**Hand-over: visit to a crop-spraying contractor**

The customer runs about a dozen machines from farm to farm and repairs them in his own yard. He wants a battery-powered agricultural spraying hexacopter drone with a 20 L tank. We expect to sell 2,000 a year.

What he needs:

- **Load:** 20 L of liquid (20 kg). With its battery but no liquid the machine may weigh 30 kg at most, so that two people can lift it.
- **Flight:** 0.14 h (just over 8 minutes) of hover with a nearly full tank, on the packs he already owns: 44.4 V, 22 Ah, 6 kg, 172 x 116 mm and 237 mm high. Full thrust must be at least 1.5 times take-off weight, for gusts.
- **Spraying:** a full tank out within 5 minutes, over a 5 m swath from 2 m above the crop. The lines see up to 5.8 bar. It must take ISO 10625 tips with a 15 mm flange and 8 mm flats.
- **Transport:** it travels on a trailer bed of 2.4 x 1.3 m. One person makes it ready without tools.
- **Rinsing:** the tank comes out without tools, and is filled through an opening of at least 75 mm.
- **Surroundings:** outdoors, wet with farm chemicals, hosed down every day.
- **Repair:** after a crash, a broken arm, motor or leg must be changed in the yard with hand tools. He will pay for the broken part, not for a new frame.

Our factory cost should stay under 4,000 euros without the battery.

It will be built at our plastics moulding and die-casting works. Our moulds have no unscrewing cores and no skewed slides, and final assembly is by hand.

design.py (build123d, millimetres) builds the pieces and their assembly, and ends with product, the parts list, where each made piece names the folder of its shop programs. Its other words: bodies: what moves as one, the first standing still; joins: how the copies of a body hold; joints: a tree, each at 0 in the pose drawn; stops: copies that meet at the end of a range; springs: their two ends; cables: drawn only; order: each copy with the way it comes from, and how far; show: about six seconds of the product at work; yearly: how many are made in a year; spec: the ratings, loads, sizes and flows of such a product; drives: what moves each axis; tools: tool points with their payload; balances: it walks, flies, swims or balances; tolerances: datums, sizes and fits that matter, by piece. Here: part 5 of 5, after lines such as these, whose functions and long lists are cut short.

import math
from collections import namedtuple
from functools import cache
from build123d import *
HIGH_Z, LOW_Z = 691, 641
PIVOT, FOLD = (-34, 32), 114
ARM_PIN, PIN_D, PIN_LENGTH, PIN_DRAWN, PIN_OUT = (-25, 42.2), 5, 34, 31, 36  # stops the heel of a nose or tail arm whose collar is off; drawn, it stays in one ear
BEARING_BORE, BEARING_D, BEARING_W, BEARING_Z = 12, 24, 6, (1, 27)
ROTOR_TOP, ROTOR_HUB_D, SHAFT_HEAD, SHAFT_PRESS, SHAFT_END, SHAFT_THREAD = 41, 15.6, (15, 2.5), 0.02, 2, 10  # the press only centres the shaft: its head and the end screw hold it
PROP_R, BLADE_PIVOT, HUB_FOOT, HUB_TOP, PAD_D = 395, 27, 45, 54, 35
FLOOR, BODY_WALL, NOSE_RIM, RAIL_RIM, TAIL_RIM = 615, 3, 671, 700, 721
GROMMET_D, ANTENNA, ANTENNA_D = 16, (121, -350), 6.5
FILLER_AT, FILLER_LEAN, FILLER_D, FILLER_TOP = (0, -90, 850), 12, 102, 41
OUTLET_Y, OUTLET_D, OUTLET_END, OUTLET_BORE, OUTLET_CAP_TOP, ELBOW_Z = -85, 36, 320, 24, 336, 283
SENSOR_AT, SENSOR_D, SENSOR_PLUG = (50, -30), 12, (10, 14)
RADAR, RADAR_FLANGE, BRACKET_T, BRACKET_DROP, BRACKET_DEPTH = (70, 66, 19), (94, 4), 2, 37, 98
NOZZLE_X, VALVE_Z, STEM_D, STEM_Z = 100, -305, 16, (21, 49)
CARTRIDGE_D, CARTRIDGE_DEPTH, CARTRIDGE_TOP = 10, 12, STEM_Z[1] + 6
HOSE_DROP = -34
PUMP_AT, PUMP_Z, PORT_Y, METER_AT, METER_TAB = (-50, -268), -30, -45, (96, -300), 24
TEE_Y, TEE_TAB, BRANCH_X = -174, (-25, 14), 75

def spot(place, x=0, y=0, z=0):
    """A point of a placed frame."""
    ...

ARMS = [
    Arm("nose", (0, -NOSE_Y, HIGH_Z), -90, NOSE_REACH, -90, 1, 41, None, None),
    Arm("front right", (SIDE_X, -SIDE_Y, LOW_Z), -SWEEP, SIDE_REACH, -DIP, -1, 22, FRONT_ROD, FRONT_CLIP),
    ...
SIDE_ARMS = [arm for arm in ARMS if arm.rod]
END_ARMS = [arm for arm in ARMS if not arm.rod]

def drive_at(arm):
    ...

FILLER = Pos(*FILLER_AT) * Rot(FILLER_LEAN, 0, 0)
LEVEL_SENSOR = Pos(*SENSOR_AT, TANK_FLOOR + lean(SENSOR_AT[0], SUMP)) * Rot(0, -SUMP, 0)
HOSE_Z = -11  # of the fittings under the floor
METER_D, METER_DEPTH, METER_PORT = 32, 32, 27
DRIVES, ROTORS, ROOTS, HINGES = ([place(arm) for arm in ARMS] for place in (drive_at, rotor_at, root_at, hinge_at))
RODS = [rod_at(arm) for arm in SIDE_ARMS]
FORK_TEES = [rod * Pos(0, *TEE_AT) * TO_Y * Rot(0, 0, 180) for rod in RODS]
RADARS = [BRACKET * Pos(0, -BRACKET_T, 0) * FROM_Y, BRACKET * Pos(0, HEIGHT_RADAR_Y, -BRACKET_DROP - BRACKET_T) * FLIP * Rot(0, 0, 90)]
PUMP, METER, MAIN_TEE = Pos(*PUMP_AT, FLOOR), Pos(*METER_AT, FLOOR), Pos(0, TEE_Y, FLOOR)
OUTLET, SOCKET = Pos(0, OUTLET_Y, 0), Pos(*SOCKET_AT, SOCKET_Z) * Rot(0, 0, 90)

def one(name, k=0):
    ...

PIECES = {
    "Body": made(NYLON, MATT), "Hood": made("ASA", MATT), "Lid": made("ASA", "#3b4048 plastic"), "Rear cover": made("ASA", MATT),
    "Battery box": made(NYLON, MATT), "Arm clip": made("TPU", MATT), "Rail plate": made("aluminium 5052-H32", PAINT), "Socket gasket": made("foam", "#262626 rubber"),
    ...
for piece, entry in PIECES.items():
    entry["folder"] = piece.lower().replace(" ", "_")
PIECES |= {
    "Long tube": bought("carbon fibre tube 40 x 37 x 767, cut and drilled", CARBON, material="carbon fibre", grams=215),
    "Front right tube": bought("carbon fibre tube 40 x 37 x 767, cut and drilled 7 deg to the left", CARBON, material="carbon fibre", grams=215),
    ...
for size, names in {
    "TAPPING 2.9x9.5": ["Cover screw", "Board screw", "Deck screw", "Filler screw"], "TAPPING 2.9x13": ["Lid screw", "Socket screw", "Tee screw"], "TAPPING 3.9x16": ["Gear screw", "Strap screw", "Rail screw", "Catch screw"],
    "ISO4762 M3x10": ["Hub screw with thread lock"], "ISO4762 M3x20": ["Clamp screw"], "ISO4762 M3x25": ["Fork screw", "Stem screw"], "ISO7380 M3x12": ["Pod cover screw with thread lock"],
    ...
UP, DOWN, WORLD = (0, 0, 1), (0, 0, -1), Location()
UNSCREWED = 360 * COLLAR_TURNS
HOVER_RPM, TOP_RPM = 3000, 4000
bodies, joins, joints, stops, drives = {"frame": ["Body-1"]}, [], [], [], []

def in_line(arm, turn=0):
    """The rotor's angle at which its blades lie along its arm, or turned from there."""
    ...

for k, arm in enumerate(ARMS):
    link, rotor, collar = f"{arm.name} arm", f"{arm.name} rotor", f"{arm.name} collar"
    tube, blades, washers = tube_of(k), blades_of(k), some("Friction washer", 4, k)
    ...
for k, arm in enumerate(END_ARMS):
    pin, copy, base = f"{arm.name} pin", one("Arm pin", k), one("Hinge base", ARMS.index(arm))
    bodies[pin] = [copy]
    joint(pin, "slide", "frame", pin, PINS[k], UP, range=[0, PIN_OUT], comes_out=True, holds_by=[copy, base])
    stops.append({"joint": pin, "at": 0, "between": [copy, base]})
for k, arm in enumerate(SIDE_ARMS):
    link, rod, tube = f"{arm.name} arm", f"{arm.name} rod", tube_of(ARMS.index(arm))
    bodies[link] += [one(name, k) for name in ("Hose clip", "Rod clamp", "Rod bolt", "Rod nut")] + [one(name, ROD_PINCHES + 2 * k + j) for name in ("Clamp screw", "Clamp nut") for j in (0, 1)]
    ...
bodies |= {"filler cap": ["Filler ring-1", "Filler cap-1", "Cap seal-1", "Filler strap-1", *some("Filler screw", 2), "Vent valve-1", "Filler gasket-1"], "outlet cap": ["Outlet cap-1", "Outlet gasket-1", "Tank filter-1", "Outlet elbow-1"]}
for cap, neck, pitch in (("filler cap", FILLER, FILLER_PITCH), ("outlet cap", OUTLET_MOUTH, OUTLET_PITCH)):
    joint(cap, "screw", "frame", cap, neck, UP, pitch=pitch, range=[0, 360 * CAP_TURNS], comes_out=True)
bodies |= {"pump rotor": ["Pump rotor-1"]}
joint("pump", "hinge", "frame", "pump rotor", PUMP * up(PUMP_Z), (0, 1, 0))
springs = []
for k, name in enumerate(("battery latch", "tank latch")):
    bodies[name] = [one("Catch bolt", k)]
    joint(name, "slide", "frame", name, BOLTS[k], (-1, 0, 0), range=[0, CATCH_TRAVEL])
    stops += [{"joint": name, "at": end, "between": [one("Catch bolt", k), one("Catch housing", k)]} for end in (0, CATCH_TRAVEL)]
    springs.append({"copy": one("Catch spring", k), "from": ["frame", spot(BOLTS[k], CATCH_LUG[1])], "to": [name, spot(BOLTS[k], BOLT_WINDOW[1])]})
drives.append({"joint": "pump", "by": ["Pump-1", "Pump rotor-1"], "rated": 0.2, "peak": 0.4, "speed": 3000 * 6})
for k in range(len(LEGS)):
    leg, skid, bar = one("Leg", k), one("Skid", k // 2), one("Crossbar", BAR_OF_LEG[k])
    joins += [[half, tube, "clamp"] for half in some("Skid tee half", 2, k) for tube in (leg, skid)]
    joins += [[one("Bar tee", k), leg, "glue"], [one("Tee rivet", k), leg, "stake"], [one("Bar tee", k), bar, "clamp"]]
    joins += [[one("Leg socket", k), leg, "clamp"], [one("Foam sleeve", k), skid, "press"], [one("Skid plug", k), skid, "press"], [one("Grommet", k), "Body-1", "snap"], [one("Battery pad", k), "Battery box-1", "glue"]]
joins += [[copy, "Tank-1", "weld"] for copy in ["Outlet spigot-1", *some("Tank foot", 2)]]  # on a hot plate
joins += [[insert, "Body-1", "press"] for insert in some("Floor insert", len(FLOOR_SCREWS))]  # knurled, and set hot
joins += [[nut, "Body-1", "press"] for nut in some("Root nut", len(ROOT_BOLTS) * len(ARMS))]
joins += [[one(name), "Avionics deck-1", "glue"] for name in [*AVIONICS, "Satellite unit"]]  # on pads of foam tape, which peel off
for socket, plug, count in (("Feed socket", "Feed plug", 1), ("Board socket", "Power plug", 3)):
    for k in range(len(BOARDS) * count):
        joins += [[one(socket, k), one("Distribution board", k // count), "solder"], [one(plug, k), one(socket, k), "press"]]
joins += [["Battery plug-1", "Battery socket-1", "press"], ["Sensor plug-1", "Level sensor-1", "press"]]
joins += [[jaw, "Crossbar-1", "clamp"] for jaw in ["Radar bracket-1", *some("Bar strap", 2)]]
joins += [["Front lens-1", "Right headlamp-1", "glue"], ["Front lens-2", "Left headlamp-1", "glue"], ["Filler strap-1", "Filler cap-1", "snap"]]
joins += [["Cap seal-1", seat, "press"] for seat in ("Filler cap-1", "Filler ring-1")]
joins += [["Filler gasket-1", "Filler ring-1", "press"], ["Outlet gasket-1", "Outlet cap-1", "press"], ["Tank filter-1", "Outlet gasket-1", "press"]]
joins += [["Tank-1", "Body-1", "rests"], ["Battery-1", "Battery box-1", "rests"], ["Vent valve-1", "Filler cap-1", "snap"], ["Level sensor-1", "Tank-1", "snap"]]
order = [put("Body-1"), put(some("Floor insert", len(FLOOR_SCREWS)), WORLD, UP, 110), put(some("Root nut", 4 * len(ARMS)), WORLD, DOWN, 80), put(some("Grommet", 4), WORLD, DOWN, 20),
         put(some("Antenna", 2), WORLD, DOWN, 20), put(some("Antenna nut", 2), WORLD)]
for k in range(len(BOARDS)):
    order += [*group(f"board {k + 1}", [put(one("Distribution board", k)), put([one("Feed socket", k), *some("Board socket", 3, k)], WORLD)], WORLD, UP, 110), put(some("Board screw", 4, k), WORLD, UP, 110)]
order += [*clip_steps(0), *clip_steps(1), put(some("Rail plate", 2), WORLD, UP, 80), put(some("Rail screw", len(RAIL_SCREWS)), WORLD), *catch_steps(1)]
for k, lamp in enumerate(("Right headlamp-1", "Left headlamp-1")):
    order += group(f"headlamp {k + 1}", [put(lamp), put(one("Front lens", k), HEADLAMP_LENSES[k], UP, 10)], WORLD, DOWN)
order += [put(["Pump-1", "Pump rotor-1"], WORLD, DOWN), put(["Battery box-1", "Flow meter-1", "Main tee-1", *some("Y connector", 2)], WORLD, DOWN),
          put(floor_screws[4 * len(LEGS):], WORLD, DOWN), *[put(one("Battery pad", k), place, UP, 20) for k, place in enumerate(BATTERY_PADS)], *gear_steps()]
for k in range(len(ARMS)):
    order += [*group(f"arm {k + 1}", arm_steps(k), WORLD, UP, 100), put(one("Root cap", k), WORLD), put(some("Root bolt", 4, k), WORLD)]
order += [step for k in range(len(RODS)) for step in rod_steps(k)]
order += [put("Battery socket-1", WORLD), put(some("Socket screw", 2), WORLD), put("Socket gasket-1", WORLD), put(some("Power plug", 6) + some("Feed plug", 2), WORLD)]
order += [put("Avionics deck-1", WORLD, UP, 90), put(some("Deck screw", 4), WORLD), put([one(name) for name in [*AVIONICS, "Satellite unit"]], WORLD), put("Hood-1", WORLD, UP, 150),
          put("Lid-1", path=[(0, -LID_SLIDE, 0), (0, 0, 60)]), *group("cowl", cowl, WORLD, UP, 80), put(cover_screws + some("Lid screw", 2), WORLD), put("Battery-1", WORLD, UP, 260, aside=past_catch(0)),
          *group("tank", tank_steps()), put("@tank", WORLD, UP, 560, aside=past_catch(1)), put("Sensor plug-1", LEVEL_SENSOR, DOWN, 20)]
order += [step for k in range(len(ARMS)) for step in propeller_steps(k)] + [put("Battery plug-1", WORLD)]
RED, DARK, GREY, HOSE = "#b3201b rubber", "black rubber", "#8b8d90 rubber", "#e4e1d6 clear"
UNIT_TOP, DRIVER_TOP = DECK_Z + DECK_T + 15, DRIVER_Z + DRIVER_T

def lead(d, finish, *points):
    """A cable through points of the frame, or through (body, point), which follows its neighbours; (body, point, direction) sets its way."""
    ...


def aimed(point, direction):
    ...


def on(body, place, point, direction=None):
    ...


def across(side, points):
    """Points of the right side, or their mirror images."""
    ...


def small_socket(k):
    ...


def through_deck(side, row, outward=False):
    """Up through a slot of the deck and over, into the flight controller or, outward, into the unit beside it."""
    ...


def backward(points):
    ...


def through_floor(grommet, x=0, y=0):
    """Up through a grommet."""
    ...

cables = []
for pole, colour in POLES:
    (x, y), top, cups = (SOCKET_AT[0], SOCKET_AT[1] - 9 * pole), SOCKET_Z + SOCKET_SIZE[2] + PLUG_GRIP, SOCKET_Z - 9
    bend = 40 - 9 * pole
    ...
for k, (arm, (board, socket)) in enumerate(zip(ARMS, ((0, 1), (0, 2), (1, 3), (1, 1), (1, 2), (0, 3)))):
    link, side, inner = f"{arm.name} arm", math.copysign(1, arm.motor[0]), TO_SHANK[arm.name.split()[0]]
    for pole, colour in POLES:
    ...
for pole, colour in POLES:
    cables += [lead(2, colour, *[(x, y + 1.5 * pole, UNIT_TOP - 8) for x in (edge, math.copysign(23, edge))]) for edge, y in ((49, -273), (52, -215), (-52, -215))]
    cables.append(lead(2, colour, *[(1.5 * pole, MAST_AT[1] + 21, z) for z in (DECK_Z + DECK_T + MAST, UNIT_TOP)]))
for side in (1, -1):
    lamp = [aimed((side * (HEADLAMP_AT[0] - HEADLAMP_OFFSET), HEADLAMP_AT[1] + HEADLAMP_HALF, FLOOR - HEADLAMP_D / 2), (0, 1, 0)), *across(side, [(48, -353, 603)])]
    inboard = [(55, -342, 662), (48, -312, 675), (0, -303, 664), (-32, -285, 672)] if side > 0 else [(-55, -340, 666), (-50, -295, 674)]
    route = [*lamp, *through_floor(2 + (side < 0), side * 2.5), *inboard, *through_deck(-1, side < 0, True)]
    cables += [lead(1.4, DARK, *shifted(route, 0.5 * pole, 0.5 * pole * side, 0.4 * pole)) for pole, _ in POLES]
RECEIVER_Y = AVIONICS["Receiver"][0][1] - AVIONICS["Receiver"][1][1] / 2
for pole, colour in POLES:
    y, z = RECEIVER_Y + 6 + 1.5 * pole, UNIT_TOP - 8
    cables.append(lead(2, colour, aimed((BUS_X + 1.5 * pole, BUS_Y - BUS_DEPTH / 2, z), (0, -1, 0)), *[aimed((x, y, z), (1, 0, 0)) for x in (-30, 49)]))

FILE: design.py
cables += [
    lead(4, DARK, small_socket(0), *through_deck(1, 4, True)),
    lead(4, DARK, small_socket(1), *through_deck(-1, 2, True)),
    lead(4, DARK, small_socket(2), (-42, -240, 668), (-52, -295, 675), (-54, -340, 666), *backward(through_floor(3, 1.5, 2)), (-52, -342, 600), aimed((-52, PUMP_AT[1] - 60, 598), (0, 1, 0))),
    lead(2.5, GREY, aimed((-57, PUMP_AT[1] - 60, 596), (0, -1, 0)), (-55, -347, 598), *through_floor(3, 1, -2.5), (-52, -341, 666), (-44, -295, 674), *through_deck(-1, 0)),
    lead(3, DARK, aimed((METER_AT[0], METER_AT[1] - METER_D / 2, 609), (0, -1, 0)), (84, -338, 608), (64, -348, 602), *through_floor(2, -2), (52, -340, 666), (46, -292, 674), *through_deck(1, 1)),
    lead(4, DARK, on("frame", LEVEL_SENSOR, (0, 0, -7 - SENSOR_PLUG[1]), DOWN), (53, -50, 304), (58, -100, 305), (38, -135, 344), (27, -150, 406), (46, -160, 497), (70, -158, 565), (52, -146, 598), *through_floor(0),
         (46, -147, 648), (50, -166, 662), (54, -198, 668), *through_deck(1, 3)),
    lead(4.5, DARK, on("frame", RADARS[0], (0, RADAR[1] / 2 + 9, 9), (0, 1, 0)), (11, -160, 357), (-5, -165, 416), (-55, -165, 471), (-80, -160, 530), (-56, -147, 592), *through_floor(1, -2.4),
         (-49, -145, 648), (-55, -164, 662), (-58, -200, 664), *through_deck(-1, 3, True)),
    lead(4.5, DARK, on("frame", RADARS[1], (0, RADAR[1] / 2 + 9, 9), (0, 1, 0)), (-64, -92, 198), (-42, -104, 236), (-14, -122, 280), (-12, -135, 343), (-30, -142, 398), (-62, -150, 455), (-63, -156, 520),
         *through_floor(1, 2.4), (-44, -147, 648), (-50, -166, 662), (-53, -198, 664), *through_deck(-1, 4, True)),
    lead(1.8, DARK, aimed((82, RECEIVER_Y, UNIT_TOP - 6), (0, -1, 0)), (90, -322, 696), (114, -343, 660), aimed((*ANTENNA, FLOOR + 9), DOWN)),
    lead(1.8, DARK, aimed((62, RECEIVER_Y, UNIT_TOP - 6), (0, -1, 0)), (48, -322, 720), (0, -345, 733), (-70, -343, 712), (-113, -346, 662), aimed((-ANTENNA[0], ANTENNA[1], FLOOR + 9), DOWN)),
]
# Hoses: 12 mm from the tank through the pump and the flow meter to the main tee, 8 mm to each drop rod, 6 mm to each nozzle
LEFT, RIGHT, FITTING_Z = (-1, 0, 0), (1, 0, 0), FLOOR + HOSE_Z
cables += [
    lead(12, HOSE, aimed((-18, OUTLET_Y, ELBOW_Z), LEFT), (-75, -100, 278), (-132, -130, 303), (-178, -175, 374), (-190, -228, 459), (-172, -280, 536), (-135, -309, 577), on("frame", PUMP, (-44, PORT_Y, PUMP_Z), RIGHT)),
    lead(12, HOSE, on("frame", PUMP, (44, PORT_Y, PUMP_Z), RIGHT), on("frame", METER, (-METER_PORT, 0, HOSE_Z), RIGHT)),
    lead(12, HOSE, on("frame", METER, (0, METER_PORT, HOSE_Z), (0, 1, 0)), *[aimed((x, -235.5, FITTING_Z), LEFT) for x in (58, 38)], on("frame", MAIN_TEE, (0, -24, HOSE_Z), (0, 1, 0))),
    *[lead(8, HOSE, *across(side, [(18, TEE_Y, FITTING_Z), (BRANCH_X - 30, TEE_Y, FITTING_Z)])) for side in (1, -1)],
]
for k, arm in enumerate(SIDE_ARMS):
    link, rod, drive, side, low = f"{arm.name} arm", f"{arm.name} rod", drive_at(arm), math.copysign(1, arm.motor[0]), arm.motor[2] == LOW_Z
    start = aimed((side * (BRANCH_X + 18), TEE_Y + (-11 if low else 11), FITTING_Z), (side, 0, 0))
    sag = 38 if low and side > 0 else 5
    under = [(165, -208, 600)] if low else [(140, -170, 601), (186, -140, 598), (192, -40, 590), (192, 140, 594), (232, 218, 620)]
    cables.append(lead(8, HOSE, start, *across(side, under), on(link, drive, (arm.reach - 90, 0, HOSE_DROP - 5)), on(link, drive, (arm.clip, 0, HOSE_DROP), LEFT), on(link, drive, (arm.rod + 160, 0, HOSE_DROP - sag), (-1, 0, -0.15 - sag / 200)),
                       on(link, RODS[k], (-side * 55, 16, -105 - sag / 2)), on(rod, FORK_TEES[k], (0, 25, 6), (0, -1, 0))))
    for end in (1, -1):
        cables.append(lead(6, HOSE, on(rod, FORK_TEES[k], (-end * 17, 9, 6), (-end, 0, 0)), on(rod, RODS[k], (end * 72, 14, -221)), on(rod, RODS[k], (end * NOZZLE_X, 0, VALVE_Z + CARTRIDGE_TOP), DOWN)))

spun = {f"{arm.name} rotor": arm.spin * 1800 for arm in ARMS}
parked = {name: angle + spun[name] for arm in ARMS for name, angle in in_line(arm, 0 if arm.rod else 90).items()}
show = [
    {"move": spun | {"pump": 3600}, "light": True, "seconds": 3, "steady": True},
    {"move": parked | {f"{arm.name} collar": UNSCREWED for arm in ARMS} | {f"{arm.name} pin": PIN_DRAWN for arm in END_ARMS} | {f"{arm.name} rod": 90 for arm in SIDE_ARMS if arm.motor[2] == HIGH_Z}, "seconds": 1},
    {"move": {f"{arm.name} fold": FOLD if arm.rod else 90 for arm in ARMS if arm.motor[2] == LOW_Z or not arm.rod}, "seconds": 1.2},
    {"move": {f"{arm.name} fold": FOLD for arm in SIDE_ARMS if arm.motor[2] == HIGH_Z}, "seconds": 1.2},
]

PEAK_THRUST, PUMP_BAR = 150, 5.8
product = {
    "name": "Agricultural spraying hexacopter drone",
    "yearly": 2000,
    "pieces": PIECES, "bodies": bodies, "joins": joins, "joints": joints, "stops": stops, "springs": springs, "drives": drives, "cables": cables, "order": order, "show": show,
    "tolerances": {"Rotor shaft": {"features": [{"at": [(BEARING_BORE + SHAFT_PRESS) / 2, 0, ROTOR_TOP - 4], "size": "js6"}, {"at": [BEARING_BORE / 2, 0, BEARING_Z[1]], "size": "js6"}]},
                   "Rotor cap": {"features": [{"at": [0, 0, ROTOR_TOP - 4], "d": BEARING_BORE, "size": "JS6"}]},
                   "Pod": {"features": [{"at": [0, 0, BEARING_Z[1]], "d": BEARING_D, "size": "H7"}]}},
    "balances": True,
    "tools": [{"on": "Tank-1", "at": [0, -35, 620], "payload_kg": 20}],
    "spec": {"grams": 26000, "volts": 44.4, "watts": 5400, "run_hours": 0.14, "use": "outdoor, wet", "rpm": HOVER_RPM, "mates": [["Outlet cap-1", "G1/4"]],
             "loads": [{"on": one("Propeller hub", k), "newtons": PEAK_THRUST, "way": UP, "at": spot(ROTORS[k], z=HUB_FOOT)} for k in range(3)] + [{"in": "Nozzle body-1", "bar": PUMP_BAR}],
             "flows": [{"of": "water", "bar": 0.05, "in": spot(FILLER, z=FILLER_TOP - 10), "out": spot(OUTLET, -14, 0, ELBOW_Z), "bore": 6}]},
}
